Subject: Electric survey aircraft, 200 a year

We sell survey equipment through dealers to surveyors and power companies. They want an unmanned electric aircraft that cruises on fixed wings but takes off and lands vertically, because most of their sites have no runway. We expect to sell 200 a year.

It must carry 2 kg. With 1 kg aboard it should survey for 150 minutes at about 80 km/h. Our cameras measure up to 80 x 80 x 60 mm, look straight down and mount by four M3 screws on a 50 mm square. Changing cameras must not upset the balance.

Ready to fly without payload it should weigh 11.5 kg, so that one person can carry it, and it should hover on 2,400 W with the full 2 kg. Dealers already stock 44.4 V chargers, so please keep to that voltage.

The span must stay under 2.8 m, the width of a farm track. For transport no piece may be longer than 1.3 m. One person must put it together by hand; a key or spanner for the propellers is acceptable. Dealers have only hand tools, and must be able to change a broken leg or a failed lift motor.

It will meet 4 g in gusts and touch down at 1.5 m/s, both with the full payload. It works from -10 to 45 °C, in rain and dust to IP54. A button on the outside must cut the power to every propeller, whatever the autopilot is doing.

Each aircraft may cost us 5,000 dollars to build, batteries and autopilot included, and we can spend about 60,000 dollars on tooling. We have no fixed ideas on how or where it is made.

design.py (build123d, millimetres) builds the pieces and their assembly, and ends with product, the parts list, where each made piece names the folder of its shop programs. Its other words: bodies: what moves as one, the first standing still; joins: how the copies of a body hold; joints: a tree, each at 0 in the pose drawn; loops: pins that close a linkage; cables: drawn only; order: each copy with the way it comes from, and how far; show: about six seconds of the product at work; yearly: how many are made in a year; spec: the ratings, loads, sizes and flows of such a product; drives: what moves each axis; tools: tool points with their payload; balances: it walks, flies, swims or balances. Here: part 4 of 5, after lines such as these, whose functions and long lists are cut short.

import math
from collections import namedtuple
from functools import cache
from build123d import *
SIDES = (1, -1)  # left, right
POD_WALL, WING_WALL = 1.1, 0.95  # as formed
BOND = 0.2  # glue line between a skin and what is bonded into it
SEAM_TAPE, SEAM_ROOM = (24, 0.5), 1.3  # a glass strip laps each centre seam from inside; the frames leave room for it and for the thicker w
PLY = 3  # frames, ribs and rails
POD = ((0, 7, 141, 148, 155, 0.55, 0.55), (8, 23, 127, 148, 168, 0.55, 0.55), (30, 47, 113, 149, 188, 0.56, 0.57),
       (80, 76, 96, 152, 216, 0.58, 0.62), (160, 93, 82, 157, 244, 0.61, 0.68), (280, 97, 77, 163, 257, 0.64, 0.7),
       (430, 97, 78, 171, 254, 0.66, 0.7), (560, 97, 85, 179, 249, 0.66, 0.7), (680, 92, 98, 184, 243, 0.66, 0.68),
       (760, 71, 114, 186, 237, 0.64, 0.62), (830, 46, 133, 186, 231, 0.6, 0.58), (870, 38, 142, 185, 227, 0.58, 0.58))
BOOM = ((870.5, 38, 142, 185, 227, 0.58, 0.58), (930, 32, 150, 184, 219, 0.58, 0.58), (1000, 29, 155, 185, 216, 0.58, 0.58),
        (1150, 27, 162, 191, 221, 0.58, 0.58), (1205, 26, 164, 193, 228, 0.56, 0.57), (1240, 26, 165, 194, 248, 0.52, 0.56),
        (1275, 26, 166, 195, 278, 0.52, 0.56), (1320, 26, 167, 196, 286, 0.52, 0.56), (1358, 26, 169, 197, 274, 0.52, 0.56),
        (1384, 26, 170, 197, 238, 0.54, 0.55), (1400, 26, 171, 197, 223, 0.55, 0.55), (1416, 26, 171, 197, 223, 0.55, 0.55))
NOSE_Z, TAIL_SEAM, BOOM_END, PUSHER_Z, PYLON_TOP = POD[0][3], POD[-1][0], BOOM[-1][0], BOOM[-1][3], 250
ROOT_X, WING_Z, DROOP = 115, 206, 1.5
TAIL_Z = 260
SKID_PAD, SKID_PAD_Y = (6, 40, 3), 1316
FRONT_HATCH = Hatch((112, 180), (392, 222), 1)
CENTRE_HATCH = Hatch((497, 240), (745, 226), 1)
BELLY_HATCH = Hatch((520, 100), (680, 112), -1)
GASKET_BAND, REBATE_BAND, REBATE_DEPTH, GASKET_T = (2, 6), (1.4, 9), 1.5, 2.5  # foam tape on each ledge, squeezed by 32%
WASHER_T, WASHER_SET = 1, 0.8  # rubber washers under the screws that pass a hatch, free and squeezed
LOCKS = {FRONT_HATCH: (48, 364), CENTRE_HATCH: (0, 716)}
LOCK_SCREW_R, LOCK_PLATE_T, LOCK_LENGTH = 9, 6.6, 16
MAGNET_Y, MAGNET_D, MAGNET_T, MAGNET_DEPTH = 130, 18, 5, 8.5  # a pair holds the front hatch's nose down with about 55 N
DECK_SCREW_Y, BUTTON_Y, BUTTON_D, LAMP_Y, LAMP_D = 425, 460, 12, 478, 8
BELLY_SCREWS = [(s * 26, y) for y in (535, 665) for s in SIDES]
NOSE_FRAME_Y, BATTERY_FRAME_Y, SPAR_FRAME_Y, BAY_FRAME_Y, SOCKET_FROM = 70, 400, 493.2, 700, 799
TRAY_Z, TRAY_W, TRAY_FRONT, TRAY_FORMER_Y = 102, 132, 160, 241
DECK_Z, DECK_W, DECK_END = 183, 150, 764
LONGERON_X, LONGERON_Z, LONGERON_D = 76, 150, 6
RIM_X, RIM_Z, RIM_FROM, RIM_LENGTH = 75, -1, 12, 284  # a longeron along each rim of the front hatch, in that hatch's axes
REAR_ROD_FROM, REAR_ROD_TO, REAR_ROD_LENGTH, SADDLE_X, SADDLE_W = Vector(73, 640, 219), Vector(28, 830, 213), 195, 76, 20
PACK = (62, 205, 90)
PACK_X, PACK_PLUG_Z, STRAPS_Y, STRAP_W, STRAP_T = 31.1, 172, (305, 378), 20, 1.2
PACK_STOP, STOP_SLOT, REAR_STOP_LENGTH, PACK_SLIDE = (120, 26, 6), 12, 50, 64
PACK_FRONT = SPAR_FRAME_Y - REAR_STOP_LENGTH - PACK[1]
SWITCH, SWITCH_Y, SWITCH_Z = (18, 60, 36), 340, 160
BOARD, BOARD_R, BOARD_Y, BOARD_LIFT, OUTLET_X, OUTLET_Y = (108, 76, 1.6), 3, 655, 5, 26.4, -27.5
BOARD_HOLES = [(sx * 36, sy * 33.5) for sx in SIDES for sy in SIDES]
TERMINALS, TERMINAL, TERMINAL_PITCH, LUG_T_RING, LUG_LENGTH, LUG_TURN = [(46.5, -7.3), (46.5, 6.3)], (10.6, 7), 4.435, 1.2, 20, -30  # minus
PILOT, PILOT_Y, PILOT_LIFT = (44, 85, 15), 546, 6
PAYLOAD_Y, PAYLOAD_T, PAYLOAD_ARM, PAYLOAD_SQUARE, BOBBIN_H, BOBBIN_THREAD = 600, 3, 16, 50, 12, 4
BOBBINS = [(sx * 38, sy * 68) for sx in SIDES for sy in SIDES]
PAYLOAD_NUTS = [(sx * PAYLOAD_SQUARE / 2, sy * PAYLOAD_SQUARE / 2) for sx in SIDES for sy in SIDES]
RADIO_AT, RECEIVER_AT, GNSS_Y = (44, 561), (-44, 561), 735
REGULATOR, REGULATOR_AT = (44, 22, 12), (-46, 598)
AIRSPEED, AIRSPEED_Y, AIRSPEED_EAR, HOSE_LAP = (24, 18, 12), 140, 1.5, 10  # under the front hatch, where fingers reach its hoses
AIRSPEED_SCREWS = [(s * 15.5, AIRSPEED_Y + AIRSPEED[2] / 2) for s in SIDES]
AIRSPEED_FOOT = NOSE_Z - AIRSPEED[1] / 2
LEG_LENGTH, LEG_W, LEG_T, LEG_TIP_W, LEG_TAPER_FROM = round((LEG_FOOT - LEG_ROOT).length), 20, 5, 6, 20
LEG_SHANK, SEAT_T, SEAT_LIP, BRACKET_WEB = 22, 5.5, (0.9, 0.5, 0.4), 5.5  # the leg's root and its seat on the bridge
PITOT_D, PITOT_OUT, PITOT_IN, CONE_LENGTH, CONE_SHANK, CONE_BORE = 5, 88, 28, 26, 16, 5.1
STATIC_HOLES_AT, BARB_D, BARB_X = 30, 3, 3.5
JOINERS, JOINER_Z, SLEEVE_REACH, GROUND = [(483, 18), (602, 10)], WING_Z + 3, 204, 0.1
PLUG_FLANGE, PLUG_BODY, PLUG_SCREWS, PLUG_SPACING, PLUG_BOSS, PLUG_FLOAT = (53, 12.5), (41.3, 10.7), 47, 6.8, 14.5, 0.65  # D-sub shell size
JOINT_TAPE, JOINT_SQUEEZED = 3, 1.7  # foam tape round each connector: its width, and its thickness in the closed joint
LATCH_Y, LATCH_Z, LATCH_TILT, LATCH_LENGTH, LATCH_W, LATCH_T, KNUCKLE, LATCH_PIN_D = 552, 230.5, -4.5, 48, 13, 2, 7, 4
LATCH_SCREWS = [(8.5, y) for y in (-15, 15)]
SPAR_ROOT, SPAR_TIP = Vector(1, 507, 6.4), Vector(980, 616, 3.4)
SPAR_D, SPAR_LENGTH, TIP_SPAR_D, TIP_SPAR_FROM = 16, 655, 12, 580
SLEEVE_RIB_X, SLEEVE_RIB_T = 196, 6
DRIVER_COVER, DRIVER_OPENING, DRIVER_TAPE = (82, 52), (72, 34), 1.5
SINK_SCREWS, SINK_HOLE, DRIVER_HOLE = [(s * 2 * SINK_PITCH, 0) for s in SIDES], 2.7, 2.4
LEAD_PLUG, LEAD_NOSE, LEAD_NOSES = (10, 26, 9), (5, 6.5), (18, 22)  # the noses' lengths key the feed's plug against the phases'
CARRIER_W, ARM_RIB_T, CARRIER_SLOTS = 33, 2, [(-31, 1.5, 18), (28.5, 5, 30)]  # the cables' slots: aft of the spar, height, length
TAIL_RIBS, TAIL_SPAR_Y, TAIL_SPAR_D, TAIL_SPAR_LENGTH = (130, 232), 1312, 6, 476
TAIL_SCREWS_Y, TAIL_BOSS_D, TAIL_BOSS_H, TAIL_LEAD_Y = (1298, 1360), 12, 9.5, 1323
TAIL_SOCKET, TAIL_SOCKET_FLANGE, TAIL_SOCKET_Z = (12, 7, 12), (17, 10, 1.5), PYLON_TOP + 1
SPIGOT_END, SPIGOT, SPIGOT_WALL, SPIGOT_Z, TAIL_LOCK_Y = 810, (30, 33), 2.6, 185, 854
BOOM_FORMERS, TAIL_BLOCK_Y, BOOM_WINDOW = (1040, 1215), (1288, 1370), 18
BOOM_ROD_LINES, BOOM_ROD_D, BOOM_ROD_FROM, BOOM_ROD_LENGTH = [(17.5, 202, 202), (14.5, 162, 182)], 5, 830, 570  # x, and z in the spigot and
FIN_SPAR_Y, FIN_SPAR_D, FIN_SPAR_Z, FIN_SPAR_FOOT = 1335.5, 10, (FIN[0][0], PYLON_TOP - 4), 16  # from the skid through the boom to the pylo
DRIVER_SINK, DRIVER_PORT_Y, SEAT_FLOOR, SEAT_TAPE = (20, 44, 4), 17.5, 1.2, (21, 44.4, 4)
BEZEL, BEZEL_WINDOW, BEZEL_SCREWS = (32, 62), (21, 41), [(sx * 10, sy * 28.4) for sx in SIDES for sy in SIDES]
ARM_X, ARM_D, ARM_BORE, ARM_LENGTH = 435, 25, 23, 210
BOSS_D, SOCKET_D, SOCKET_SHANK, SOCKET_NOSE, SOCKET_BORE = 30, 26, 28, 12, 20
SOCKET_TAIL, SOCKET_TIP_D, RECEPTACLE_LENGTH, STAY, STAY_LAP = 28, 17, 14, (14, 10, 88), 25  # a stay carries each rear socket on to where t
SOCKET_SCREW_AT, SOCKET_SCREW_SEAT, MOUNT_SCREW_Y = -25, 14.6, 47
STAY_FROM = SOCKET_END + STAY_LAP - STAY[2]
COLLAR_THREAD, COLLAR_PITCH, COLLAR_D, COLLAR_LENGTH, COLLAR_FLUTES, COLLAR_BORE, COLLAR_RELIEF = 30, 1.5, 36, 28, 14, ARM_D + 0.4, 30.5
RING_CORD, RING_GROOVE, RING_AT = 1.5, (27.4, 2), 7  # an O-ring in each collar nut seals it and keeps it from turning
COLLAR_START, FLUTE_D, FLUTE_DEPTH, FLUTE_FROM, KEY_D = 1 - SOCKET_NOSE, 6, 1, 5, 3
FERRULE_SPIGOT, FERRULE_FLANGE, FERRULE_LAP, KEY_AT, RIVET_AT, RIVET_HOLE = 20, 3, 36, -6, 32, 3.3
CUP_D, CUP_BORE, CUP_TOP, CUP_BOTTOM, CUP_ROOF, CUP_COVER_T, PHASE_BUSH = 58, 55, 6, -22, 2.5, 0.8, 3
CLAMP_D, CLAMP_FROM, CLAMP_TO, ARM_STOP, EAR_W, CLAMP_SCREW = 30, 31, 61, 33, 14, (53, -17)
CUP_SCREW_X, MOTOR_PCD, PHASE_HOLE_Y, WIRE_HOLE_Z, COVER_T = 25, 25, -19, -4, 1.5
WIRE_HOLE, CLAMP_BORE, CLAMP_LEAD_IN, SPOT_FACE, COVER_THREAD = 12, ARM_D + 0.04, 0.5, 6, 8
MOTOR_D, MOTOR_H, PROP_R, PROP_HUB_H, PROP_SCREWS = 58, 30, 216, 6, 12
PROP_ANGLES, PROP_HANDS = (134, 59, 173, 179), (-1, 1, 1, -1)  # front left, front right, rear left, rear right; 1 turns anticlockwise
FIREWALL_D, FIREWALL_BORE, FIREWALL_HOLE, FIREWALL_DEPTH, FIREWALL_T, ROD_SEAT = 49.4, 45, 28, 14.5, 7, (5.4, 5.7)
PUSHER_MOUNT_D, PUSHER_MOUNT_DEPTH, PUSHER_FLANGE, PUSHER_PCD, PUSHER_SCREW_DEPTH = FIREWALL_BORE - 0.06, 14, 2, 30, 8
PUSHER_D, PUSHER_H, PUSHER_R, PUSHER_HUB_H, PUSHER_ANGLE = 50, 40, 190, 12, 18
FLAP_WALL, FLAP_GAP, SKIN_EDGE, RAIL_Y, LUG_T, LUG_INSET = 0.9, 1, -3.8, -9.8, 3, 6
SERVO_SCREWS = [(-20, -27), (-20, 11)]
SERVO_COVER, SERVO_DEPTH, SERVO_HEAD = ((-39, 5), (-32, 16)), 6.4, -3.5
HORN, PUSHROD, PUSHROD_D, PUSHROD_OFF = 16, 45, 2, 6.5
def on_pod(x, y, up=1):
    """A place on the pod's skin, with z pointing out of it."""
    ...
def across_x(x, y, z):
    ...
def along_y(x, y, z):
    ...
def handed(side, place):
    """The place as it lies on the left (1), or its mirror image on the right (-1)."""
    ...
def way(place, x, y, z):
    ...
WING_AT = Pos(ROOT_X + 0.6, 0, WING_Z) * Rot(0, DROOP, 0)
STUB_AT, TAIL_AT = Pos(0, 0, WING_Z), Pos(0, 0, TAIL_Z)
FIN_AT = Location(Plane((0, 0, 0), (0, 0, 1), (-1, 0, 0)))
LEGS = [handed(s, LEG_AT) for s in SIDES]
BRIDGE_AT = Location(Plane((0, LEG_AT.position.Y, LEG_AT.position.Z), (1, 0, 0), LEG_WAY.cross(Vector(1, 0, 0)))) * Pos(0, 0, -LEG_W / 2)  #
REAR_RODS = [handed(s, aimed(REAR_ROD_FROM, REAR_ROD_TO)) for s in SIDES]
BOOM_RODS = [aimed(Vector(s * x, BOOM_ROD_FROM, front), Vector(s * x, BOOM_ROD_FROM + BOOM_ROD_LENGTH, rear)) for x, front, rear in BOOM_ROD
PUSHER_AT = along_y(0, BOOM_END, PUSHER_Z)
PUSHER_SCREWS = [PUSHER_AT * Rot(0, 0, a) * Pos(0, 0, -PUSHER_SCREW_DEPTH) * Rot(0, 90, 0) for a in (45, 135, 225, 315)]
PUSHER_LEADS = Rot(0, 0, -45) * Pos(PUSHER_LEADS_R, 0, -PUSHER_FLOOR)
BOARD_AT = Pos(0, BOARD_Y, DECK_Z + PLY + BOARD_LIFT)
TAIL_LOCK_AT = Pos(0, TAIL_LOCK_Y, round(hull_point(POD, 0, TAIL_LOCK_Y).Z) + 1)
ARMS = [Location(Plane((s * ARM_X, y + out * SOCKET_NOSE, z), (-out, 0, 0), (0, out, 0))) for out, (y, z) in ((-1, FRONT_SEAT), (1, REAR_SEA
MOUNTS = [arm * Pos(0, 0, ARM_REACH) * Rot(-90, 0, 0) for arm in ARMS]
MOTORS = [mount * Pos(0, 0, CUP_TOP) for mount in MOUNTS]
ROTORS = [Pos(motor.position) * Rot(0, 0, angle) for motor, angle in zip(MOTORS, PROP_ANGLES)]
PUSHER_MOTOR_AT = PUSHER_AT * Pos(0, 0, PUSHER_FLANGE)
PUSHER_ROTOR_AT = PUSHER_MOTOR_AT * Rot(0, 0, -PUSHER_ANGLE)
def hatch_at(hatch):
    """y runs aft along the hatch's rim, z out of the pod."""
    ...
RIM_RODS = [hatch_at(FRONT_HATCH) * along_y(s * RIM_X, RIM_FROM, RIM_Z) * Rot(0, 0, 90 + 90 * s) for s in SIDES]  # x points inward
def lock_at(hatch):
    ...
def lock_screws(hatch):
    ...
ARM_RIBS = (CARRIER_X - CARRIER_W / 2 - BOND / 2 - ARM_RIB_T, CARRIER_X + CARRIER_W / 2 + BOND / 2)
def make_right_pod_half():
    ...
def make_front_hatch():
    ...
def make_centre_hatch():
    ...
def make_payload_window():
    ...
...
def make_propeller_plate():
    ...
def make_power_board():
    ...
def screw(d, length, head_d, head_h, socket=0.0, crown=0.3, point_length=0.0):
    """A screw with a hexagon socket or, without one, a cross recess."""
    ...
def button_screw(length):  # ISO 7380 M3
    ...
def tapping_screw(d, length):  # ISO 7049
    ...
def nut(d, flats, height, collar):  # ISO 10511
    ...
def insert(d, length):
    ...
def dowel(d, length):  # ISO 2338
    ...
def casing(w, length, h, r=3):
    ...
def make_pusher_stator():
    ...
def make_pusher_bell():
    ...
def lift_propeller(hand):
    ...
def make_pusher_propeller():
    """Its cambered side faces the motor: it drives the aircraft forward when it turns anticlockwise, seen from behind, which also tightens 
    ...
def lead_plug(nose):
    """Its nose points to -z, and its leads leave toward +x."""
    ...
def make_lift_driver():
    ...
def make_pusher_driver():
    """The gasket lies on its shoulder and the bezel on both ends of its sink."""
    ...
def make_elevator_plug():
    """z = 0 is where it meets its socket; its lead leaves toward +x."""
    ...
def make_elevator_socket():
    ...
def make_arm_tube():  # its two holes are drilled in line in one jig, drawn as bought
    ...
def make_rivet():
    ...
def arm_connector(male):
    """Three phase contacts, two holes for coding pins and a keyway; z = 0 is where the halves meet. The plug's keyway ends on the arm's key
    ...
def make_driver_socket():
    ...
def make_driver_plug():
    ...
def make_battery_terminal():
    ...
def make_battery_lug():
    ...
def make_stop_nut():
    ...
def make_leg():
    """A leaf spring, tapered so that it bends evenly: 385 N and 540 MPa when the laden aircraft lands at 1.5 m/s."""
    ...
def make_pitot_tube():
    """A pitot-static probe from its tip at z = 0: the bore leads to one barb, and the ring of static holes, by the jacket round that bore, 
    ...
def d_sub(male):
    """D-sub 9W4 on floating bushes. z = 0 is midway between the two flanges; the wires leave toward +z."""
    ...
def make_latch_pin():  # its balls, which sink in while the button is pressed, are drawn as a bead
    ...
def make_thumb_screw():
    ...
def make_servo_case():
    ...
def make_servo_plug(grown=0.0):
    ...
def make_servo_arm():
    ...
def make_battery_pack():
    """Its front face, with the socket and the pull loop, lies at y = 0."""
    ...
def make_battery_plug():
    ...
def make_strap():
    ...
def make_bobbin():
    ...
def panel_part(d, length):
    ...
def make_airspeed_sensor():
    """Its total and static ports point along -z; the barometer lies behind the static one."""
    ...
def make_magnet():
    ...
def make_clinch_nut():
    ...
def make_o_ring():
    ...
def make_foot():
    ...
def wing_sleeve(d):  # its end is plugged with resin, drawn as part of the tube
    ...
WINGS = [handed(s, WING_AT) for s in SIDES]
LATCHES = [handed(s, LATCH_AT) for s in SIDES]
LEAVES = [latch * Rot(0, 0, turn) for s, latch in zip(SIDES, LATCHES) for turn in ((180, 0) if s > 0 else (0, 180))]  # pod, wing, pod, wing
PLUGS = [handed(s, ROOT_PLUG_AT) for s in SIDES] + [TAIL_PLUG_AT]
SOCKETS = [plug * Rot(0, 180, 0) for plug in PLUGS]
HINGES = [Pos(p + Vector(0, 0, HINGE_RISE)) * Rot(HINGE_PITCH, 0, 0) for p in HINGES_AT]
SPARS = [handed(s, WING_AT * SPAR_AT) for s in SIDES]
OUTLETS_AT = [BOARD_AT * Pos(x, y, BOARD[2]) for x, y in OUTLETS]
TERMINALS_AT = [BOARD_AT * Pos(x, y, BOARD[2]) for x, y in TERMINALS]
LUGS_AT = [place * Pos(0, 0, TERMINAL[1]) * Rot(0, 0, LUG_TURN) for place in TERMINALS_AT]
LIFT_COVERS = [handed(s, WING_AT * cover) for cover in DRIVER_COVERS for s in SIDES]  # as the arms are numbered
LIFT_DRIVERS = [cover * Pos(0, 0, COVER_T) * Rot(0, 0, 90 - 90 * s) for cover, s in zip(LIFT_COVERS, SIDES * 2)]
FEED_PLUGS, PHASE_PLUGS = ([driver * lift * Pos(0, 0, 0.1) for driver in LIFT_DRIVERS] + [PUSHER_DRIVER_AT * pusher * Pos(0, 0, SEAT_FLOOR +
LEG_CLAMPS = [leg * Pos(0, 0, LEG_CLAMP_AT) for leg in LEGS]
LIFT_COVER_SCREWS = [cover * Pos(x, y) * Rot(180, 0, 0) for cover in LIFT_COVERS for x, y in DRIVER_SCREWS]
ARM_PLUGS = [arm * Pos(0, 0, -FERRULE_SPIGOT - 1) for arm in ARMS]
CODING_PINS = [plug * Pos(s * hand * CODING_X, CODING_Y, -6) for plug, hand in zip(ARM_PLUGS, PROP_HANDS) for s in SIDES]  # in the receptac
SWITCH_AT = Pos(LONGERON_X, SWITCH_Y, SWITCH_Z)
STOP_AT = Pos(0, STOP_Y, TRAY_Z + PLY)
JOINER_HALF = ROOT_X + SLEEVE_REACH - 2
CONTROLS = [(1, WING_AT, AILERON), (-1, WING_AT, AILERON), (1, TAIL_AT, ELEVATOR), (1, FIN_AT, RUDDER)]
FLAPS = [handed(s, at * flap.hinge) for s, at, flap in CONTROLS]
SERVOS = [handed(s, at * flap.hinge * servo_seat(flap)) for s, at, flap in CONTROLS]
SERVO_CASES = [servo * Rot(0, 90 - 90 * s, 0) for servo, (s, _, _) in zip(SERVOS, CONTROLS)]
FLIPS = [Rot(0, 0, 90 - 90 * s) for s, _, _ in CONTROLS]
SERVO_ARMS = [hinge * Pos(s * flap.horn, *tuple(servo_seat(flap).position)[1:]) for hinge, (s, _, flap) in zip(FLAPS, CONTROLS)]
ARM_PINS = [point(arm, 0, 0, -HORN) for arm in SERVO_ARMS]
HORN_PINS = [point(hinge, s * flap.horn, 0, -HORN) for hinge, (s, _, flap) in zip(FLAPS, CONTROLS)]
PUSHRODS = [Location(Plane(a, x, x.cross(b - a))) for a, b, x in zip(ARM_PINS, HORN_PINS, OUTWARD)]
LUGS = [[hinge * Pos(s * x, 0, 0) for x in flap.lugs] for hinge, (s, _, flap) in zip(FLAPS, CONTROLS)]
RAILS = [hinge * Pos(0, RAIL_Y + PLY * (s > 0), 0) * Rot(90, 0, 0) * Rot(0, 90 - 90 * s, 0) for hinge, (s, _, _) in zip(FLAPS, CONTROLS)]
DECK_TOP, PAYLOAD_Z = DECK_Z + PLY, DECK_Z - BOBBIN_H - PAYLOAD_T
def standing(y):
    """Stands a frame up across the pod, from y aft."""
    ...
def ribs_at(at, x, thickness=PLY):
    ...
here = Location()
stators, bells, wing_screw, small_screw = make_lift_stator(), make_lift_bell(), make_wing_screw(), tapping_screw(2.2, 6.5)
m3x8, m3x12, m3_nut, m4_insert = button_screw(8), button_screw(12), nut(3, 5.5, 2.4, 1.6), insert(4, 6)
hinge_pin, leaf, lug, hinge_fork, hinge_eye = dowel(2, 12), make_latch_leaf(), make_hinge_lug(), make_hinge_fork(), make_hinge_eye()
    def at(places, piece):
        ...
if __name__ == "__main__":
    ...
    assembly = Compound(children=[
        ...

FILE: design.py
        here * make_right_pod_half(),  # Right pod half-1
        here * seam_strip("Nose strip"),  # Nose strip-1
        here * seam_strip("Chin strip"),  # Chin strip-1
        here * seam_strip("Belly strip"),  # Belly strip-1
        here * seam_strip("Rear belly strip"),  # Rear belly strip-1
        here * seam_strip("Rear deck strip"),  # Rear deck strip-1
        hatch_at(FRONT_HATCH) * make_front_hatch(),  # Front hatch-1
        hatch_at(CENTRE_HATCH) * make_centre_hatch(),  # Centre hatch-1
        hatch_at(BELLY_HATCH) * make_payload_window(),  # Payload window-1
        here * make_front_hatch_frame(),  # Front hatch frame-1
        here * make_centre_hatch_frame(),  # Centre hatch frame-1
        here * make_window_frame(),  # Window frame-1
        here * gasket(FRONT_HATCH),  # Front gasket-1
        here * gasket(CENTRE_HATCH),  # Centre gasket-1
        here * gasket(BELLY_HATCH),  # Window gasket-1
        here * make_front_lock_plate(),  # Front lock plate-1
        here * make_centre_lock_plate(),  # Centre lock plate-1
        here * make_magnet_holder(),  # Magnet holder-1
        *at([on_pod(0, MAGNET_Y) * Pos(0, 0, z - MAGNET_DEPTH) for z in (0, -MAGNET_T - 0.05)], make_magnet()),  # Hatch magnet
        *at([p for hatch in LOCKS for p in lock_screws(hatch)], small_screw),  # Lock plate screw
        on_pod(0, DECK_SCREW_Y) * small_screw,  # Deck screw-1
        *at([lock_at(hatch) * Pos(0, 0, WASHER_SET) for hatch in LOCKS], wing_screw),  # Hatch lock
        *at([lock_at(hatch) for hatch in LOCKS], tube(8, 4, WASHER_T)),  # Lock washer
        *at([lock_at(hatch) * Pos(0, 0, -POD_WALL - BOND - LOCK_PLATE_T - 0.1) for hatch in LOCKS], m4_insert),  # M4 insert
        Pos(0, TAIL_LOCK_Y, SPIGOT_Z + SPIGOT[1] - 0.5) * m4_insert,  # M4 insert-3
        *at([Pos(0, y, TAIL_Z - TAIL_BOSS_H) for y in TAIL_SCREWS_Y], m4_insert),  # M4 insert
        *at([HINGES[0], HINGES[1] * Rot(0, 0, 180)], hinge_fork),  # Hinge fork
        *at([HINGES[0] * Rot(0, 0, 180), HINGES[1]], hinge_eye),  # Hinge eye
        *at([hinge * across_x(-5, 0, 0) for hinge in HINGES], dowel(2, 10)),  # Hatch pin
        *at([on_pod(x, y, -1) * Pos(0, 0, -POD_WALL - 0.15) for x, y in BELLY_SCREWS], insert(3, 5)),  # M3 insert
        *at([on_pod(x, y, -1) * Pos(0, 0, WASHER_SET) for x, y in BELLY_SCREWS], m3x8),  # Window screw
        *at([on_pod(x, y, -1) for x, y in BELLY_SCREWS], tube(6, 3, WASHER_T)),  # Window washer
        on_pod(0, BUTTON_Y) * panel_part(BUTTON_D, 15),  # Arming button-1
        on_pod(0, LAMP_Y) * panel_part(LAMP_D, 12),  # Status lamp-1
        standing(NOSE_FRAME_Y) * make_nose_frame(),  # Nose frame-1
        standing(BATTERY_FRAME_Y) * make_battery_frame(),  # Battery frame-1
        standing(SPAR_FRAME_Y) * make_spar_frame(),  # Spar frame-1
        standing(BAY_FRAME_Y) * make_bay_frame(),  # Bay frame-1
        *at([along_y(s * LONGERON_X, TRAY_FRONT, LONGERON_Z) for s in SIDES], tube(LONGERON_D, LONGERON_D - 2, BAY_FRAME_Y + PLY - TRAY_FRONT)),  # Longeron
        *at(RIM_RODS, tube(LONGERON_D, LONGERON_D - 2, RIM_LENGTH)),  # Rim longeron
        *at(REAR_RODS, tube(LONGERON_D, LONGERON_D - 2, REAR_ROD_LENGTH)),  # Rear longeron
        Pos(0, 0, TRAY_Z) * make_battery_tray(),  # Battery tray-1
        standing(TRAY_FORMER_Y) * make_tray_former(),  # Tray former-1
        Pos(0, SPAR_FRAME_Y - REAR_STOP_LENGTH / 2, TRAY_Z + PLY) * make_rear_stop(),  # Rear stop-1

        STOP_AT * make_battery_stop(),  # Battery stop-1
        STOP_AT * Pos(0, 0, -PLY) * make_stop_nut(),  # Stop nut-1
        STOP_AT * Pos(0, 0, PACK_STOP[2]) * tube(9, 4.3, 0.8),  # Stop washer-1
        STOP_AT * Pos(0, 0, PACK_STOP[2] + 0.8) * wing_screw,  # Stop screw-1
        here * make_switch_bracket(),  # Switch bracket-1
        SWITCH_AT * casing(*SWITCH, 2),  # Master switch-1
        *at([Pos(s * PACK_X, PACK_FRONT, TRAY_Z + PLY) for s in SIDES], make_battery_pack()),  # Battery pack
        *at([Pos(s * PACK_X, PACK_FRONT, PACK_PLUG_Z) for s in SIDES], make_battery_plug()),  # Battery plug
        *at([Pos(0, y, TRAY_Z + (PACK[2] + PLY) / 2) for y in STRAPS_Y], make_strap()),  # Strap
        Pos(0, 0, DECK_Z) * make_avionics_deck(),  # Avionics deck-1
        BOARD_AT * make_power_board(),  # Power board-1
        *at(OUTLETS_AT, make_driver_socket()),  # Driver socket
        *at(OUTLETS_AT, make_driver_plug()),  # Driver plug
        *at(TERMINALS_AT, make_battery_terminal()),  # Battery terminal
        *at(LUGS_AT, make_battery_lug()),  # Battery lug
        *at([place * Pos(0, 0, LUG_T_RING) for place in LUGS_AT], screw(5, 6, 9.5, 2.75, 3, 2.2)),  # Terminal screw
        *at([BOARD_AT * Pos(x, y, -BOARD_LIFT) for x, y in BOARD_HOLES], tube(6, 3.2, BOARD_LIFT)),  # Spacer
        *at([BOARD_AT * Pos(x, y, BOARD[2]) for x, y in BOARD_HOLES], button_screw(16)),  # Board screw
        *at([Pos(x, y + BOARD_Y, DECK_Z) * Rot(180, 0, 0) for x, y in BOARD_HOLES], m3_nut),  # M3 nut
        *at([Pos(x, y + PAYLOAD_Y, z) * Rot(turn, 0, 0) for z, turn in ((DECK_TOP, 0), (PAYLOAD_Z, 180)) for x, y in BOBBINS], button_screw(6)),  # Damper screw
        *at([Pos(x, y + PAYLOAD_Y, DECK_Z - BOBBIN_H) for x, y in BOBBINS], make_bobbin()),  # Payload damper
        Pos(0, PAYLOAD_Y, PAYLOAD_Z) * make_payload_plate(),  # Payload plate-1
        *at([Pos(x, y + PAYLOAD_Y, PAYLOAD_Z + PAYLOAD_T) for x, y in PAYLOAD_NUTS], make_clinch_nut()),  # Payload nut
        Pos(*REGULATOR_AT, DECK_TOP) * casing(*REGULATOR),  # Servo regulator-1
        *at([Pos(x * 15, PILOT_Y + y * 34, DECK_TOP) for x in SIDES for y in SIDES], tube(12, 0, PILOT_LIFT)),  # Autopilot damper
        Pos(0, PILOT_Y, DECK_TOP + PILOT_LIFT) * casing(*PILOT),  # Autopilot-1
        Pos(*RADIO_AT, DECK_TOP) * casing(30, 50, 12),  # Telemetry radio-1
        Pos(*RECEIVER_AT, DECK_TOP) * casing(22, 50, 10),  # Receiver-1
        Pos(0, GNSS_Y, DECK_TOP) * casing(50, 50, 14, 20),  # Satellite receiver-1
        along_y(0, AIRSPEED_Y, NOSE_Z) * make_airspeed_sensor(),  # Airspeed sensor-1
        *at([Pos(x, y, AIRSPEED_FOOT + AIRSPEED_EAR) for x, y in AIRSPEED_SCREWS], small_screw),  # Sensor screw
        *at([along_y(s * BARB_X, PITOT_IN + 0.5, NOSE_Z) for s in SIDES], tube(BARB_D + 2, BARB_D - 0.2, AIRSPEED_Y - 1 - PITOT_IN)),  # Pitot hose
        here * make_nose_block(),  # Nose block-1
        Pos(0, 0, NOSE_Z) * Rot(90, 0, 0) * make_pitot_cone(),  # Pitot cone-1
        along_y(0, -PITOT_OUT, NOSE_Z) * make_pitot_tube(),  # Pitot tube-1
        here * make_leg_frame(),  # Leg frame-1
        BRIDGE_AT * make_leg_bridge(),  # Leg bridge-1
        *at(LEGS, make_leg()),  # Leg
        *at(LEG_CLAMPS, make_leg_bracket()),  # Leg bracket
        *at(LEG_CLAMPS, make_leg_clamp()),  # Leg clamp
        *at([clamp * place for clamp in LEG_CLAMPS for place in LEG_SCREWS], screw(4, 16, 7.6, 2.2, 2.5, 1.7)),  # Leg screw
        *at([leg * Pos(0, 0, LEG_LENGTH) for leg in LEGS], make_foot()),  # Foot
        here * make_left_pod_rib(),  # Left pod rib-1
        here * make_right_pod_rib(),  # Right pod rib-1
        *at([plug * ROOT_REBATE for plug in PLUGS[:2]], tape_ring(*ROOT_TAPE, JOINT_TAPE, GASKET_T)),  # Root gasket
        *at([Pos(s * SADDLE_X, JOINERS[0][0], JOINER_Z) for s in SIDES], make_sleeve_saddle()),  # Sleeve saddle
        across_x(-ROOT_X, JOINERS[0][0], JOINER_Z) * tube(JOINERS[0][1] + 2, JOINERS[0][1], 2 * ROOT_X),  # Main pod sleeve-1
        across_x(-ROOT_X, JOINERS[1][0], JOINER_Z) * tube(JOINERS[1][1] + 2, JOINERS[1][1], 2 * ROOT_X),  # Rear pod sleeve-1
        across_x(-JOINER_HALF, JOINERS[0][0], JOINER_Z) * tube(JOINERS[0][1] - GROUND, JOINERS[0][1] - 4, 2 * JOINER_HALF),  # Main joiner-1
        across_x(-JOINER_HALF, JOINERS[1][0], JOINER_Z) * tube(JOINERS[1][1] - GROUND, JOINERS[1][1] - 2, 2 * JOINER_HALF),  # Rear joiner-1
        *at(LEAVES, leaf),  # Latch leaf
        *at([place * Pos(x, y, LATCH_T) for place in LEAVES for x, y in LATCH_SCREWS], tapping_screw(2.9, 9.5)),  # Latch screw
        *at([latch * Pos(0, 0, KNUCKLE / 2) * Rot(90, 0, 0) for latch in LATCHES], make_latch_pin()),  # Latch pin
        *at(SOCKETS, d_sub(False)),  # Joint socket
        *at(PLUGS, d_sub(True)),  # Joint plug
        *at([place * Pos(s * PLUG_SCREWS / 2, 0, PLUG_SPACING / 2) * Rot(180, 0, 0) for place in SOCKETS + PLUGS for s in SIDES], tapping_screw(2.2, 9.5)),  # Connector screw
        WINGS[0] * make_left_upper_skin(),  # Left upper skin-1
        WINGS[0] * make_left_lower_skin(),  # Left lower skin-1
        WINGS[1] * make_right_upper_skin(),  # Right upper skin-1
        WINGS[1] * make_right_lower_skin(),  # Right lower skin-1
        WINGS[0] * make_left_root_rib(),  # Left root rib-1
        WINGS[1] * make_right_root_rib(),  # Right root rib-1
        *at(ribs_at(WING_AT, SLEEVE_RIB_X, SLEEVE_RIB_T), make_sleeve_rib()),  # Sleeve rib
        *at(ribs_at(WING_AT, ARM_RIBS[0], ARM_RIB_T), make_inner_arm_rib()),  # Inner arm rib
        *at(ribs_at(WING_AT, ARM_RIBS[1], ARM_RIB_T), make_outer_arm_rib()),  # Outer arm rib
        WINGS[0] * make_left_root_core(),  # Left root core-1
        WINGS[1] * make_right_root_core(),  # Right root core-1
        WINGS[0] * make_left_outer_core(),  # Left outer core-1
        WINGS[1] * make_right_outer_core(),  # Right outer core-1
        WINGS[0] * make_left_driver_frame(),  # Left driver frame-1
        WINGS[1] * make_right_driver_frame(),  # Right driver frame-1
        *at(LIFT_COVERS, make_driver_cover()),  # Driver cover
        *at([cover * Pos(0, 0, COVER_T - DRIVER_TAPE / 3) for cover in LIFT_COVERS], tape_ring(*[size + 0.4 for size in DRIVER_OPENING], JOINT_TAPE, DRIVER_TAPE)),  # Driver gasket
        *at(LIFT_COVER_SCREWS, small_screw),  # Driver screw
        *at(LIFT_DRIVERS, make_lift_driver()),  # Lift driver
        *at([cover * Pos(x, y) * Rot(180, 0, 0) for cover in LIFT_COVERS for x, y in SINK_SCREWS], screw(2.5, 6, 4.7, 1.4, 1.5, 1.1)),  # Sink screw
        *at(FEED_PLUGS, lead_plug(LEAD_NOSES[0])),  # Feed plug
        *at(PHASE_PLUGS, lead_plug(LEAD_NOSES[1])),  # Phase plug
        *at(SPARS, tube(SPAR_D, TIP_SPAR_D, SPAR_LENGTH)),  # Spar
        *at([spar * Pos(0, 0, TIP_SPAR_FROM) for spar in SPARS], tube(TIP_SPAR_D - GROUND, TIP_SPAR_D - 2, round((SPAR_TIP - SPAR_ROOT).length) - TIP_SPAR_FROM)),  # Tip spar
        *at([handed(s, across_x(ROOT_X + 0.8, JOINERS[0][0], JOINER_Z)) for s in SIDES], wing_sleeve(JOINERS[0][1])),  # Main wing sleeve
        *at([handed(s, across_x(ROOT_X + 0.8, JOINERS[1][0], JOINER_Z)) for s in SIDES], wing_sleeve(JOINERS[1][1])),  # Rear wing sleeve
        WINGS[0] * make_left_arm_carrier(),  # Left arm carrier-1
        WINGS[1] * make_right_arm_carrier(),  # Right arm carrier-1
        *at(RAILS[:2], make_aileron_rail()),  # Aileron rail
        RAILS[2] * make_elevator_rail(),  # Elevator rail-1
        RAILS[3] * make_rudder_post(),  # Rudder post-1
        FLAPS[0] * make_left_inner_aileron(),  # Left inner aileron-1
        FLAPS[0] * make_left_outer_aileron(),  # Left outer aileron-1
        FLAPS[1] * make_right_inner_aileron(),  # Right inner aileron-1
        FLAPS[1] * make_right_outer_aileron(),  # Right outer aileron-1
        FLAPS[2] * make_left_elevator(),  # Left elevator-1
        FLAPS[2] * make_right_elevator(),  # Right elevator-1
        FLAPS[3] * make_rudder(),  # Rudder-1
        *at(sum(LUGS, []), lug),  # Hinge lug
        *at([place * across_x(-LUG_INSET, 0, 0) for place in sum(LUGS, [])], hinge_pin),  # Hinge pin
        SERVOS[0] * make_left_servo_frame(),  # Left servo frame-1
        SERVOS[1] * make_right_servo_frame(),  # Right servo frame-1
        SERVOS[2] * make_elevator_servo_frame(),  # Elevator servo frame-1
        SERVOS[3] * make_rudder_servo_frame(),  # Rudder servo frame-1
        *at(SERVO_CASES, make_servo_case()),  # Servo
        *at(SERVO_CASES, make_servo_plug()),  # Servo plug
        *at([arm * flip for arm, flip in zip(SERVO_ARMS, FLIPS)], make_servo_arm()),  # Servo arm
        *at([SERVOS[0], SERVOS[2], SERVOS[3]], make_left_servo_cover()),  # Left servo cover
        SERVOS[1] * make_right_servo_cover(),  # Right servo cover-1
        *at([servo * Pos(s * x, y, SERVO_HEAD) * Rot(180, 0, 0) for servo, (s, _, _) in zip(SERVOS, CONTROLS) for x, y in SERVO_SCREWS], tapping_screw(2.2, 9.5)),  # Servo screw
        *at(PUSHRODS, make_pushrod()),  # Pushrod
        *at([rod * across_x(x, y, 0) for rod in PUSHRODS for x in (1.2, -2.4) for y in (0, PUSHROD)], tube(6, PUSHROD_D - 0.02, 1.2)),  # Pushrod clip
        *at(ARMS, make_arm_socket()),  # Arm socket
        *at([arm * Pos(0, 0, STAY_FROM) for arm in ARMS[2:]], tube(*STAY)),  # Arm stay
        *at([arm * along_y(0, SOCKET_SCREW_SEAT, SOCKET_SCREW_AT) for arm in ARMS], button_screw(6)),  # Socket screw
        *at(ARM_PLUGS, arm_connector(False)),  # Arm receptacle
        *at(ARM_PLUGS, arm_connector(True)),  # Arm plug
        *at(CODING_PINS, hinge_pin),  # Coding pin
        *at(ARMS, make_arm_ferrule()),  # Arm ferrule
        *at([arm * along_y(0, 8, KEY_AT) for arm in ARMS], dowel(KEY_D, 6)),  # Arm key
        *at([arm * Pos(0, 0, FERRULE_FLANGE) for arm in ARMS], make_arm_tube()),  # Arm tube
        *at([arm * along_y(0, ARM_D / 2, RIVET_AT) for arm in ARMS], make_rivet()),  # Arm rivet
        *at(ARMS, make_collar_nut()),  # Collar nut
        *at([arm * Pos(0, 0, RING_AT) for arm in ARMS], make_o_ring()),  # Collar ring
        *at(MOUNTS, make_motor_mount()),  # Motor mount
        *at([mount * along_y(0, ARM_STOP - 7, WIRE_HOLE_Z) for mount in MOUNTS], tube(WIRE_HOLE - 0.05, WIRE_HOLE - 2, 7)),  # Wire bush
        *at([mount * Pos(0, PHASE_HOLE_Y, CUP_TOP - PHASE_BUSH) for mount in MOUNTS] + [PUSHER_AT * PUSHER_LEADS], tube(WIRE_HOLE - 0.05, WIRE_HOLE - 2, PHASE_BUSH)),  # Phase bush
        *at([mount * across_x(EAR_W / 2, *CLAMP_SCREW) for mount in MOUNTS], screw(3, 14, 5.5, 3, 2.5)),  # Clamp screw
        *at([mount * Pos(0, MOUNT_SCREW_Y, CLAMP_D / 2) for mount in MOUNTS], button_screw(5)),  # Mount screw
        *at([mount * Pos(0, 0, CUP_BOTTOM - CUP_COVER_T) for mount in MOUNTS], make_mount_cover()),  # Mount cover
        *at([mount * Pos(s * CUP_SCREW_X, 0, CUP_BOTTOM - CUP_COVER_T) * Rot(180, 0, 0) for mount in MOUNTS for s in SIDES], m3x8),  # Cover screw
        *at(MOTORS, stators),  # Lift stator
        *at([motor * Rot(0, 0, a) * Pos(MOTOR_PCD / 2, 0, -CUP_ROOF) * Rot(180, 0, 0) for motor in MOTORS for a in (45, 135, 225, 315)], m3x8),  # Motor screw
        *at(ROTORS, bells),  # Lift bell
        *at([rotor * Pos(0, 0, MOTOR_H) for rotor, hand in zip(ROTORS, PROP_HANDS) if hand < 0], lift_propeller(-1)),  # Clockwise propeller
        *at([rotor * Pos(0, 0, MOTOR_H) for rotor, hand in zip(ROTORS, PROP_HANDS) if hand > 0], lift_propeller(1)),  # Anticlockwise propeller
        *at([rotor * Pos(0, 0, MOTOR_H + PROP_HUB_H) for rotor in ROTORS], make_propeller_plate()),  # Propeller plate
        *at([rotor * Pos(s * PROP_SCREWS / 2, 0, MOTOR_H + PROP_HUB_H + COVER_T) for rotor in ROTORS for s in SIDES], m3x12),  # Propeller screw
        here * make_tail_socket(),  # Tail socket-1
        here * make_tail_gasket(),  # Tail gasket-1
        here * make_tail_spigot(),  # Tail spigot-1
        *at([TAIL_LOCK_AT] + [Pos(0, y, TAIL_Z + TAIL_BOSS_H) for y in TAIL_SCREWS_Y], make_thumb_screw()),  # Thumb screw
        here * make_left_boom_half(),  # Left boom half-1
        here * make_right_boom_half(),  # Right boom half-1
        here * seam_strip("Boom top strip"),  # Boom top strip-1
        here * seam_strip("Boom belly strip"),  # Boom belly strip-1
        *at(BOOM_RODS, tube(BOOM_ROD_D, BOOM_ROD_D - 2, BOOM_ROD_LENGTH)),  # Boom longeron
        standing(BOOM_FORMERS[0]) * make_front_former(),  # Front former-1
        standing(BOOM_FORMERS[1]) * make_rear_former(),  # Rear former-1
        here * make_driver_seat(),  # Driver seat-1
        PUSHER_DRIVER_AT * make_pusher_driver(),  # Pusher driver-1
        BEZEL_AT * Pos(0, 0, -TAPE_SET) * tape_ring(*SEAT_TAPE, DRIVER_TAPE),  # Bezel gasket-1
        BEZEL_AT * make_driver_bezel(),  # Driver bezel-1
        *at([BEZEL_AT * Pos(x, y, COVER_T) for x, y in BEZEL_SCREWS], small_screw),  # Bezel screw
        here * make_tail_block(),  # Tail block-1
        Pos(0, TAIL_LEAD_Y, TAIL_SOCKET_Z) * make_elevator_socket(),  # Elevator socket-1
        Pos(0, TAIL_LEAD_Y, TAIL_SOCKET_Z + 0.1) * make_elevator_plug(),  # Elevator plug-1
        Pos(0, FIN_SPAR_Y, FIN_SPAR_Z[0]) * tube(FIN_SPAR_D, FIN_SPAR_D - 2, FIN_SPAR_Z[1] - FIN_SPAR_Z[0]),  # Fin spar-1
        FIN_AT * make_fin_skid(),  # Fin skid-1
        Pos(0, SKID_PAD_Y, 0) * casing(*SKID_PAD, 2),  # Skid pad-1
        PUSHER_AT * make_firewall(),  # Firewall-1
        PUSHER_AT * make_pusher_mount(),  # Pusher mount-1
        *at([place * Pos(0, 0, FIREWALL_D / 2) for place in PUSHER_SCREWS], button_screw(6)),  # Pusher mount screw
        PUSHER_MOTOR_AT * make_pusher_stator(),  # Pusher stator-1
        *at([PUSHER_AT * Rot(0, 0, a) * Pos(PUSHER_PCD / 2, 0, -1) * Rot(180, 0, 0) for a in (0, 90, 180, 270)], screw(4, 8, 7, 4, 3)),  # Pusher screw
        PUSHER_ROTOR_AT * make_pusher_bell(),  # Pusher bell-1
        PUSHER_ROTOR_AT * Pos(0, 0, PUSHER_H) * make_pusher_propeller(),  # Pusher propeller-1
        PUSHER_ROTOR_AT * Pos(0, 0, PUSHER_H + PUSHER_HUB_H) * tube(12, 6.4, 1.6),  # Pusher washer-1
        PUSHER_ROTOR_AT * Pos(0, 0, PUSHER_H + PUSHER_HUB_H + 1.6) * nut(6, 10, 5.2, 1.8),  # Pusher nut-1
        TAIL_AT * make_tailplane_upper_skin(),  # Tailplane upper skin-1
        TAIL_AT * make_tailplane_lower_skin(),  # Tailplane lower skin-1
        TAIL_AT * make_tailplane_core(),  # Tailplane core-1
        *at([TAIL_AT * Rot(0, 90 - 90 * s, 0) for s in SIDES], make_tailplane_nose()),  # Tailplane nose
        *at(ribs_at(TAIL_AT, TAIL_RIBS[0]), make_inner_tail_rib()),  # Inner tail rib
        *at(ribs_at(TAIL_AT, TAIL_RIBS[1]), make_outer_tail_rib()),  # Outer tail rib

        across_x(-TAIL_SPAR_LENGTH / 2, TAIL_SPAR_Y, TAIL_Z) * tube(TAIL_SPAR_D, TAIL_SPAR_D - 2, TAIL_SPAR_LENGTH),  # Tail spar-1
    ])


# ---------------------------------------------------------------- the product
GREY, BLACK_METAL = "#6a8088 paint", "black anodised"
HANDS = ("Left", "Right")
UP, DOWN, AFT, FORE, LEFT, RIGHT = (0, 0, 1), (0, 0, -1), (0, 1, 0), (0, -1, 0), (1, 0, 0), (-1, 0, 0)


def xyz(v):
    return [round(c, 5) for c in v]


def made(material, finish, *names):
    return {name: {"folder": name.lower().replace(" ", "_"), "material": material, "finish": finish} for name in names}


def pair(name):
    return [f"{hand} {name}" for hand in HANDS]


def bought(name, finish, grams, material=None, **more):
    return {"bought": name, "finish": finish, "grams": grams, **({"material": material} if material else {}), **more}


def carbon(d, inside, length, ground=False):
    name = f"carbon fibre tube {d} x {inside}, {round(length)} long" + f", ground to {d - GROUND:g}" * ground
    return bought(name, "#1b1b1d plastic", round(1.55e-3 * math.pi / 4 * (d * d - inside * inside) * length, 1), "carbon fibre")


def foam_tape(band, thickness, grams):
    return bought(f"self-adhesive soft EPDM foam tape {band} x {thickness}, 10 kPa", "black foam", grams, "foam")


def thread(male, d, pitch, start, end, x=0.0, y=0.0):
    return {"male": male, "d": d, "pitch": pitch, "from": [x, y, start], "to": [x, y, end]}


def bolt_circle(d, pitch, pcd, first):
    return [thread(False, d, pitch, 0, 6, pcd / 2 * math.cos(a), pcd / 2 * math.sin(a)) for a in (math.radians(first + 90 * k) for k in range(4))]


LIFT_MOTOR = "brushless outrunner motor 58 x 30, 275 rpm/V, 44.4 V, 52 A peak, two ball bearings"
PUSHER_MOTOR = "brushless outrunner motor 50 x 40, 250 rpm/V, 44.4 V, 50 A peak, two ball bearings, Hall sensors with an index"
SERVO = "waterproof thin wing servo 30 x 10 x 32, 7.4 V, 1.8 A stalled, 1 N m, metal gears, with arm and lead socket"
WING_SCREW = bought("wing screw M4x16, stainless", "stainless steel", 3, "stainless steel 304", threads=[thread(True, 4, 0.7, 0, -LOCK_LENGTH)])
PIECES = {
    **made("ASA", GREY, *pair("pod half"), "Front hatch", "Centre hatch", *pair("boom half"), *pair("upper skin"), *pair("lower skin"), "Tailplane upper skin", "Tailplane lower skin"),
    **made("PC", "clear", "Payload window"),
    **made("PA12", GREY, *pair("arm carrier"), *pair("inner aileron"), *pair("outer aileron"), *pair("elevator"), "Rudder", *pair("servo cover"), "Driver seat", "Tail block", "Fin skid",
           "Hinge fork", "Hinge eye", "Tailplane core", *pair("pod rib"), *pair("root rib"), "Centre hatch frame", "Tail socket", "Leg frame"),
    **made("PA12", "dark grey plastic", "Front hatch frame", "Window frame", "Front lock plate", "Centre lock plate", "Magnet holder", "Nose block", "Tail spigot", "Hinge lug",
           *pair("servo frame"), "Elevator servo frame", "Rudder servo frame", *pair("driver frame"), "Tailplane nose", "Sleeve saddle", "Switch bracket"),
    **made("foam", "white foam", *pair("root core"), *pair("outer core")),
    **made("plywood", "plywood", "Nose frame", "Battery frame", "Spar frame", "Bay frame", "Battery tray", "Battery stop", "Avionics deck", "Front former", "Rear former", "Sleeve rib",
           "Inner tail rib", "Outer tail rib", "Aileron rail", "Elevator rail", "Rudder post", "Tray former", "Rear stop"),
    **made("aluminium 6061-T6", BLACK_METAL, "Motor mount", "Collar nut", "Arm socket", "Arm ferrule", "Pusher mount", "Pitot cone", "Mount cover", "Firewall"),
    **made("aluminium 6061-T6", GREY, "Driver bezel"),
    **made("aluminium 6063-T6", GREY, "Driver cover"),
    **made("aluminium 6061-T6", "aluminium", "Latch leaf", "Propeller plate", "Payload plate", "Leg bridge", "Leg bracket", "Leg clamp"),
    **made("aluminium 7075-T6", BLACK_METAL, "Inner arm rib", "Outer arm rib"),
    **made("stainless steel 304", "stainless steel", "Pushrod"),
    **made("FR4", "green", "Power board"),
    "Lift stator": bought(LIFT_MOTOR, "aluminium", 160, threads=bolt_circle(3, 0.5, MOTOR_PCD, 45)),
    "Lift bell": bought(LIFT_MOTOR, "black paint", 120, threads=[thread(False, 3, 0.5, MOTOR_H, MOTOR_H - 6, s * PROP_SCREWS / 2) for s in SIDES]),
    "Pusher stator": bought(PUSHER_MOTOR, BLACK_METAL, 175, threads=bolt_circle(4, 0.7, PUSHER_PCD, 0)),
    "Pusher bell": bought(PUSHER_MOTOR, BLACK_METAL, 125, threads=[thread(True, 6, 1, PUSHER_H + PUSHER_HUB_H - 2, PUSHER_H + PUSHER_HUB_H + 10)]),
    "Clockwise propeller": bought("carbon propeller 17 x 5.8 inch, clockwise", "#66666a plastic", 28, "carbon fibre"),
    "Anticlockwise propeller": bought("carbon propeller 17 x 5.8 inch, anticlockwise", "#66666a plastic", 28, "carbon fibre"),
    "Pusher propeller": bought("carbon pusher propeller 15 x 10 inch", "#1b1b1d plastic", 40, "carbon fibre"),
    "Lift driver": bought("potted plug-in brushless motor controller 44.4 V 60 A with its bus capacitors and a metal base, 68 x 32 x 16", "black plastic", 65,
                          threads=[thread(False, 2.5, 0.45, 0, 6, x, y) for x, y in SINK_SCREWS]),
    "Pusher driver": bought("potted plug-in brushless motor controller 44.4 V 60 A with heat sink; parks and holds the blades level by the motor's index", BLACK_METAL, 70),
    "Feed plug": bought("right-angle blind-mating plug, 2 x 60 A and 2 signal contacts", "#e0b020 plastic", 4),
    "Phase plug": bought("right-angle blind-mating plug, 3 x 60 A and 6 signal contacts", "#e0b020 plastic", 5),
    "Servo": bought(SERVO, "#8c1c24 paint", 26),
    "Servo arm": bought(SERVO, "black plastic", 2),
    "Battery pack": bought("lithium-ion battery pack 6S 22.2 V 27 Ah, 200 A peak, with protection, fuse, thermistor and pull loop", "#27385c plastic", 2400),
    "Battery plug": bought("anti-spark battery plug, two poles, 150 A", "#e0b020 plastic", 18),
    "Master switch": bought("solid-state battery master switch 60 V, 130 A lasting and 260 A peak, with precharge and an input for its button", "black plastic", 60),
    "Battery terminal": bought("screw terminal M5 for circuit boards, 85 A lasting", "steel", 5, "brass C360", threads=[thread(False, 5, 0.8, TERMINAL[1], 0.6)]),
    "Battery lug": bought("crimp ring terminal M5 for 8 AWG, sleeved", "steel", 3, "copper"),
    "Driver socket": bought("XT60 socket for circuit boards, 60 A", "#e0b020 plastic", 3.5),
    "Driver plug": bought("XT60 plug, 60 A", "#e0b020 plastic", 3.5),
    "Servo plug": bought("sealed servo plug, 3 poles, 3 A", "black plastic", 0.3),
    "Stop screw": WING_SCREW,
    "Stop nut": bought("T-nut M4 for 3 mm plywood", "zinc steel", 1.6, "mild steel S235", threads=[thread(False, 4, 0.7, PLY - 0.1, -1)]),
    "Strap": bought("hook-and-loop battery strap 20 mm", "black fabric", 9, "fabric"),
    "Autopilot": bought("autopilot 5 V 1 A with inertial sensors, barometer and 16 outputs", "#d86a1e plastic", 60),
    "Autopilot damper": bought("self-adhesive gel damper 12 x 6", "#4a7fd0 rubber", 1, "silicone"),
    "Telemetry radio": bought("telemetry radio 900 MHz, 5 V 0.8 A, with antenna", "aluminium", 30),
    "Receiver": bought("radio control receiver 2.4 GHz, 5 V 0.1 A", "black plastic", 14),
    "Satellite receiver": bought("satellite receiver with compass, 5 V 0.2 A", "black plastic", 36),
    "Airspeed sensor": bought("air data sensor with two ports: differential pressure and barometer, 5 V 10 mA", "black plastic", 8),
    "Pitot tube": bought("pitot-static probe 5 x 126 with a ring of static holes and two barbs", BLACK_METAL, 7, "aluminium 6061-T6"),
    "Pitot hose": bought("silicone hose 5 x 2.8", "clear", 1.8, "silicone"),
    "Servo regulator": bought("step-down regulator, 60 V to 7.4 V 8 A", "black plastic", 25),
    "Lock washer": bought("EPDM sealing washer 4 x 8 x 1", "black rubber", 0.05, "rubber EPDM"),
    "Window washer": bought("EPDM sealing washer 3 x 6 x 1", "black rubber", 0.03, "rubber EPDM"),
    "Collar ring": {"bought": "ORING 25x1.5", "finish": "black rubber"},
    "Arming button": bought("sealed latching push button 12 mm, 5 V, works the master switch", "stainless steel", 6),
    "Status lamp": bought("sealed panel indicator 8 mm, 5 V 20 mA", "black plastic", 3),
    "Payload damper": bought("rubber bobbin mount 10 x 12, steel ends tapped M3", "black rubber", 3,
                             threads=[thread(False, 3, 0.5, 0, BOBBIN_THREAD), thread(False, 3, 0.5, BOBBIN_H, BOBBIN_H - BOBBIN_THREAD)]),
    "Spacer": bought("nylon spacer 6 x 3.2 x 5", "white plastic", 0.1, "PA6"),
    "Joint socket": bought("D-sub 9W4 socket on floating bushes, 4 x 60 A and 5 signal contacts", "steel", 14),
    "Joint plug": bought("D-sub 9W4 plug on floating bushes, 4 x 60 A and 5 signal contacts", "steel", 13),
    "Arm receptacle": bought("round motor socket 20 mm, keyed, 3 x 60 A", "#e0b020 plastic", 7),
    "Arm plug": bought("round motor plug 20 mm, keyed, 3 x 60 A", "#e0b020 plastic", 8),
    "Elevator plug": bought("sealed right-angle blind-mating plug, 3 poles, 3 A", "black plastic", 1.2),
    "Elevator socket": bought("sealed blind-mating panel socket, 3 poles, 3 A", "black plastic", 1.2),
    "Latch pin": bought("ball lock pin 4 x 48", "stainless steel", 8, "stainless steel 304"),
    "Hatch lock": WING_SCREW,
    "Thumb screw": bought("knurled thumb screw M4x25, stainless, with a nylon locking patch", "stainless steel", 7, "stainless steel 304", threads=[thread(True, 4, 0.7, -5, -25)]),
    "Hatch magnet": {"bought": "MAGNET 18x5", "finish": "nickel"},
    **{f"{name} gasket": foam_tape(4, GASKET_T, 1) for name in ("Front", "Centre", "Window")},
    "Root gasket": foam_tape(JOINT_TAPE, GASKET_T, 0.2), "Tail gasket": foam_tape(JOINT_TAPE, GASKET_T, 0.2), "Driver gasket": foam_tape(JOINT_TAPE, DRIVER_TAPE, 0.2),
    "Bezel gasket": foam_tape(SEAT_TAPE[2], DRIVER_TAPE, 0.2),
    **{name: bought(f"glass fibre joining strip 24 x 0.5, {end - start} long", "#c8c8b0 plastic", round(1.8e-3 * math.prod(SEAM_TAPE) * (end - start), 1)) for name, (_, start, end, _) in STRIPS.items()},
    "Wire bush": bought("cable grommet sleeve 12 x 10 x 7", "black rubber", 0.3, "rubber EPDM"),
    "Phase bush": bought("cable grommet sleeve 12 x 10 x 3", "black rubber", 0.1, "rubber EPDM"),
    "Arm rivet": bought("blind rivet 3.2 x 6", "aluminium", 0.3),
    "Pushrod clip": bought("push-on retaining clip for a 2 mm rod", "black plastic", 0.1),
    "Foot": bought(f"rubber end cap for a {LEG_TIP_W} x {LEG_T} bar", "black rubber", 0.7, "rubber EPDM"),
    "Leg": bought(f"pultruded glass fibre flat bar {LEG_W} x {LEG_T}, {LEG_LENGTH + LEG_SHANK} long, ground to a taper", "#1b1b1d plastic", 25),
    "Skid pad": bought("rubber strip 6 x 3, 40 long", "black rubber", 0.8, "rubber EPDM"),
    "Arm tube": carbon(ARM_D, ARM_BORE, ARM_LENGTH), "Arm stay": carbon(*STAY),
    "Main joiner": carbon(18, 14, 2 * JOINER_HALF, True), "Rear joiner": carbon(10, 8, 2 * JOINER_HALF, True),
    "Main pod sleeve": carbon(20, 18, 2 * ROOT_X), "Rear pod sleeve": carbon(12, 10, 2 * ROOT_X),
    "Main wing sleeve": carbon(20, 18, SLEEVE_REACH + 1), "Rear wing sleeve": carbon(12, 10, SLEEVE_REACH + 1),
    "Spar": carbon(SPAR_D, TIP_SPAR_D, SPAR_LENGTH), "Tip spar": carbon(TIP_SPAR_D, TIP_SPAR_D - 2, (SPAR_TIP - SPAR_ROOT).length - TIP_SPAR_FROM, True),
    "Tail spar": carbon(TAIL_SPAR_D, TAIL_SPAR_D - 2, TAIL_SPAR_LENGTH), "Rear longeron": carbon(LONGERON_D, LONGERON_D - 2, REAR_ROD_LENGTH),
    "Longeron": carbon(LONGERON_D, LONGERON_D - 2, BAY_FRAME_Y + PLY - TRAY_FRONT), "Boom longeron": carbon(BOOM_ROD_D, BOOM_ROD_D - 2, BOOM_ROD_LENGTH),
    "Rim longeron": carbon(LONGERON_D, LONGERON_D - 2, RIM_LENGTH), "Fin spar": carbon(FIN_SPAR_D, FIN_SPAR_D - 2, FIN_SPAR_Z[1] - FIN_SPAR_Z[0]),
    **{name: {"bought": size, "finish": "brass" if "INSERT" in size else "stainless steel"} for name, size in {
        "Lock plate screw": "TAPPING 2.2x6.5", "Servo screw": "TAPPING 2.2x9.5", "Latch screw": "TAPPING 2.9x9.5", "Connector screw": "TAPPING 2.2x9.5", "Window screw": "ISO7380 M3x8",
        "Cover screw": "ISO7380 M3x8", "Motor screw": "ISO7380 M3x8", "Propeller screw": "ISO7380 M3x12", "Board screw": "ISO7380 M3x16", "Pusher mount screw": "ISO7380 M3x6",
        "Clamp screw": "ISO4762 M3x14", "Pusher screw": "ISO4762 M4x8", "M3 nut": "ISO10511 M3", "Pusher nut": "ISO7040 M6", "Pusher washer": "ISO7089 M6", "M3 insert": "INSERT M3x5",
        "M4 insert": "INSERT M4x6", "Hinge pin": "ISO2338 2x12", "Hatch pin": "ISO2338 2x10", "Arm key": "ISO2338 3x6",
        "Deck screw": "TAPPING 2.2x6.5", "Driver screw": "TAPPING 2.2x6.5", "Bezel screw": "TAPPING 2.2x6.5", "Socket screw": "ISO7380 M3x6", "Mount screw": "ISO7380 M3x5",
        "Terminal screw": "ISO7380 M5x6", "Stop washer": "ISO7089 M4", "Coding pin": "ISO2338 2x12", "Payload nut": "CLINCH M3",
        "Damper screw": "ISO7380 M3x6", "Leg screw": "ISO7380 M4x16", "Sink screw": "ISO7380 M2.5x6", "Sensor screw": "TAPPING 2.2x6.5"}.items()},
}
PIECES["Arm socket"]["threads"] = [thread(True, COLLAR_THREAD, COLLAR_PITCH, 0, -SOCKET_NOSE)]
PIECES["Collar nut"]["threads"] = [thread(False, COLLAR_THREAD, COLLAR_PITCH, COLLAR_START, 0)]


def copies(name, *numbers):
    return [f"{name}-{n}" for n in numbers]


def batch(name, k, count):
    """The k-th set of so many copies."""
    return copies(name, *range((k - 1) * count + 1, k * count + 1))


def ones(*names):
    return [f"{name}-1" for name in names]


ROTOR_NAMES = ("front left rotor", "front right rotor", "rear left rotor", "rear right rotor")
PROPELLERS = ("Clockwise propeller-1", "Anticlockwise propeller-1", "Anticlockwise propeller-2", "Clockwise propeller-2")
FLAP_NAMES, FLAP_RANGES = ("left aileron", "right aileron", "elevator", "rudder"), ([-28, 22], [-28, 22], [-20, 20], [-25, 25])
FLAP_PIECES = (ones("Left inner aileron", "Left outer aileron"), ones("Right inner aileron", "Right outer aileron"), ones("Right elevator", "Left elevator"), ones("Rudder"))
FLAP_LUGS = ((1, 2, 3), (4, 5, 6), (7, 8, 9), (10, 11))
RAIL_NAMES = ("Aileron rail-1", "Aileron rail-2", "Elevator rail-1", "Rudder post-1")
SERVO_FRAMES = ones("Left servo frame", "Right servo frame", "Elevator servo frame", "Rudder servo frame")
SERVO_COVERS = ("Left servo cover-1", "Right servo cover-1", "Left servo cover-2", "Left servo cover-3")
TAIL_RIB_COPIES = copies("Inner tail rib", 1, 2) + copies("Outer tail rib", 1, 2)

# The front hatch, packs, wings, arms, tail boom and tailplane come off by hand, but stand with the frame
BODIES = {"frame": ones("Left pod half"),
          "pusher": ones("Pusher bell", "Pusher propeller", "Pusher washer", "Pusher nut"),
          "centre hatch": ones("Centre hatch", "Centre lock plate", "Hinge fork", "Hatch pin") + ["Hinge eye-2"] + batch("Lock plate screw", 2, 4),
          "hatch lock": ["Hatch lock-2", "Lock washer-2"]}
JOINTS = [{"name": "pusher", "type": "hinge", "on": "frame", "moves": "pusher", "at": xyz(PUSHER_MOTOR_AT.position), "axis": AFT}]
DRIVES = [{"joint": "pusher", "by": ones("Pusher stator", "Pusher bell"), "rated": 0.9, "peak": 1.9, "speed": 54000}]
LOOPS = []
for n, name in enumerate(ROTOR_NAMES, 1):
    BODIES[name] = [f"Lift bell-{n}", PROPELLERS[n - 1], f"Propeller plate-{n}", *batch("Propeller screw", n, 2)]
    JOINTS.append({"name": name, "type": "hinge", "on": "frame", "moves": name, "at": xyz(MOTORS[n - 1].position), "axis": UP})
    DRIVES.append({"joint": name, "by": [f"Lift stator-{n}", f"Lift bell-{n}"], "rated": 0.9, "peak": 1.8, "speed": 54000})
for k, name in enumerate(FLAP_NAMES):
    axis, n = xyz(way(FLAPS[k], 1, 0, 0)), k + 1
    BODIES |= {name: FLAP_PIECES[k] + copies("Hinge pin", *FLAP_LUGS[k]), f"{name} servo": [f"Servo arm-{n}"], f"{name} pushrod": [f"Pushrod-{n}", *batch("Pushrod clip", n, 4)]}
    JOINTS += [{"name": name, "type": "hinge", "on": "frame", "moves": name, "at": xyz(LUGS[k][1].position), "axis": axis, "range": FLAP_RANGES[k]},
               {"name": f"{name} servo", "type": "hinge", "on": "frame", "moves": f"{name} servo", "at": xyz(SERVO_ARMS[k].position), "axis": axis},
               {"name": f"{name} pushrod", "type": "hinge", "on": f"{name} servo", "moves": f"{name} pushrod", "at": xyz(ARM_PINS[k]), "axis": axis}]
    LOOPS.append({"between": [f"{name} pushrod", name], "at": xyz(HORN_PINS[k]), "axis": axis})
    DRIVES.append({"joint": name, "by": [f"Servo-{n}", f"Servo arm-{n}"], "rated": 0.4, "peak": 1.0, "speed": 500})  # 1 to 1 through the pushrod
LOCK_TURNS, HATCH_OPEN = 11 * 360, 170
JOINTS += [{"name": "hatch lock", "type": "screw", "on": "frame", "moves": "hatch lock", "at": xyz(lock_at(CENTRE_HATCH).position),
            "axis": xyz(way(lock_at(CENTRE_HATCH), 0, 0, 1)), "pitch": 0.7, "range": [0, LOCK_TURNS], "comes_out": True},
           {"name": "centre hatch", "type": "hinge", "on": "frame", "moves": "centre hatch", "at": xyz(HINGES[0].position), "axis": LEFT, "range": [0, HATCH_OPEN],
            "after": {"hatch lock": LOCK_TURNS}, "holds_by": "hand"}]


def joined(how, first, *others):
    return [[first, other, how] for other in others]


def put(names, source=None, travel=None, **more):
    names = [names] if isinstance(names, str) else list(names)
    return {"put": names, **({"from": xyz(source), "travel": travel} if source is not None else {}), **more}


def group(name, *steps):
    return {"group": name, "steps": list(steps)}


def screwed(names, places, travel=20):
    """Each along its own axis."""
    return [put(name, way(place, 0, 0, 1), travel) for name, place in zip(names, places)]


POD_STRIPS, BOOM_STRIPS = (ones(*[name for name, strip in STRIPS.items() if strip[0] is rows]) for rows in (POD, BOOM))
POD_FITTINGS = ones("Nose block", "Nose frame", "Tail socket", "Front hatch frame", "Centre hatch frame", "Window frame") + POD_STRIPS
POD_FRAMES = ones("Leg frame", "Battery frame", "Spar frame", "Bay frame")
BOOM_FITTINGS = ones("Tail spigot", "Front former", "Rear former", "Tail block", "Firewall", "Driver seat", "Fin skid", "Rudder post", "Rudder servo frame") + BOOM_STRIPS
TAIL_FITTINGS = ones("Tailplane core", "Elevator rail", "Elevator servo frame") + TAIL_RIB_COPIES + copies("Tailplane nose", 1, 2)
# Screws that go into the motors, their mounts, the arm sockets, the leg brackets and the dampers take thread locker. Skins and plywood are masked where they are bonded.
# Lead bushes, the spars' ends and the gap round the leg bridge are sealed. Each lift driver lies on its cover with heat paste. Blind-mating plugs are bonded while they sit in a gauge socket.
# "press" on an insert is a knurled insert set with heat, and on a plug the grip of its contacts
# "tie" is the straps' hook-and-loop, "snap" the latch pins' balls, "stake" a blind rivet, and "glue" on the button and lamp their panel nuts and seals
JOINS = [
    *[j for half in ones(*pair("pod half")) for j in joined("glue", half, *POD_FITTINGS, *POD_FRAMES)],
    *joined("glue", "Left pod half-1", "Right pod half-1", "Left pod rib-1"), *joined("glue", "Right pod half-1", "Right pod rib-1"),
    *joined("glue", "Battery tray-1", *POD_FRAMES[:3]), *joined("glue", "Avionics deck-1", *POD_FRAMES[2:]),
    *joined("glue", "Tray former-1", "Battery tray-1", *ones(*pair("pod half"))), *joined("glue", "Rear stop-1", "Battery tray-1", "Spar frame-1"),
    *[j for tube_name in copies("Longeron", 1, 2) for j in joined("glue", tube_name, *POD_FRAMES)],
    *[j for sleeve in ones("Main pod sleeve", "Rear pod sleeve") for j in joined("glue", sleeve, *ones(*pair("pod rib")))],
    *joined("glue", "Avionics deck-1", *ones("Telemetry radio", "Receiver", "Satellite receiver", "Servo regulator"), *batch("Autopilot damper", 1, 4), *batch("M3 nut", 1, 4)),
    *[j for saddle in copies("Sleeve saddle", 1, 2) for j in joined("glue", saddle, "Spar frame-1", "Main pod sleeve-1")],
    *[j for rod in copies("Rear longeron", 1, 2) for j in joined("glue", rod, "Tail socket-1", "Centre hatch frame-1")],
    *[j for rod in copies("Rim longeron", 1, 2) for j in joined("glue", rod, "Front hatch frame-1", "Battery frame-1")],
    ["Battery tray-1", "Stop nut-1", "glue"], *joined("press", "Payload plate-1", *batch("Payload nut", 1, 4)),
    *[j for hose in copies("Pitot hose", 1, 2) for j in joined("press", hose, "Pitot tube-1", "Airspeed sensor-1")],
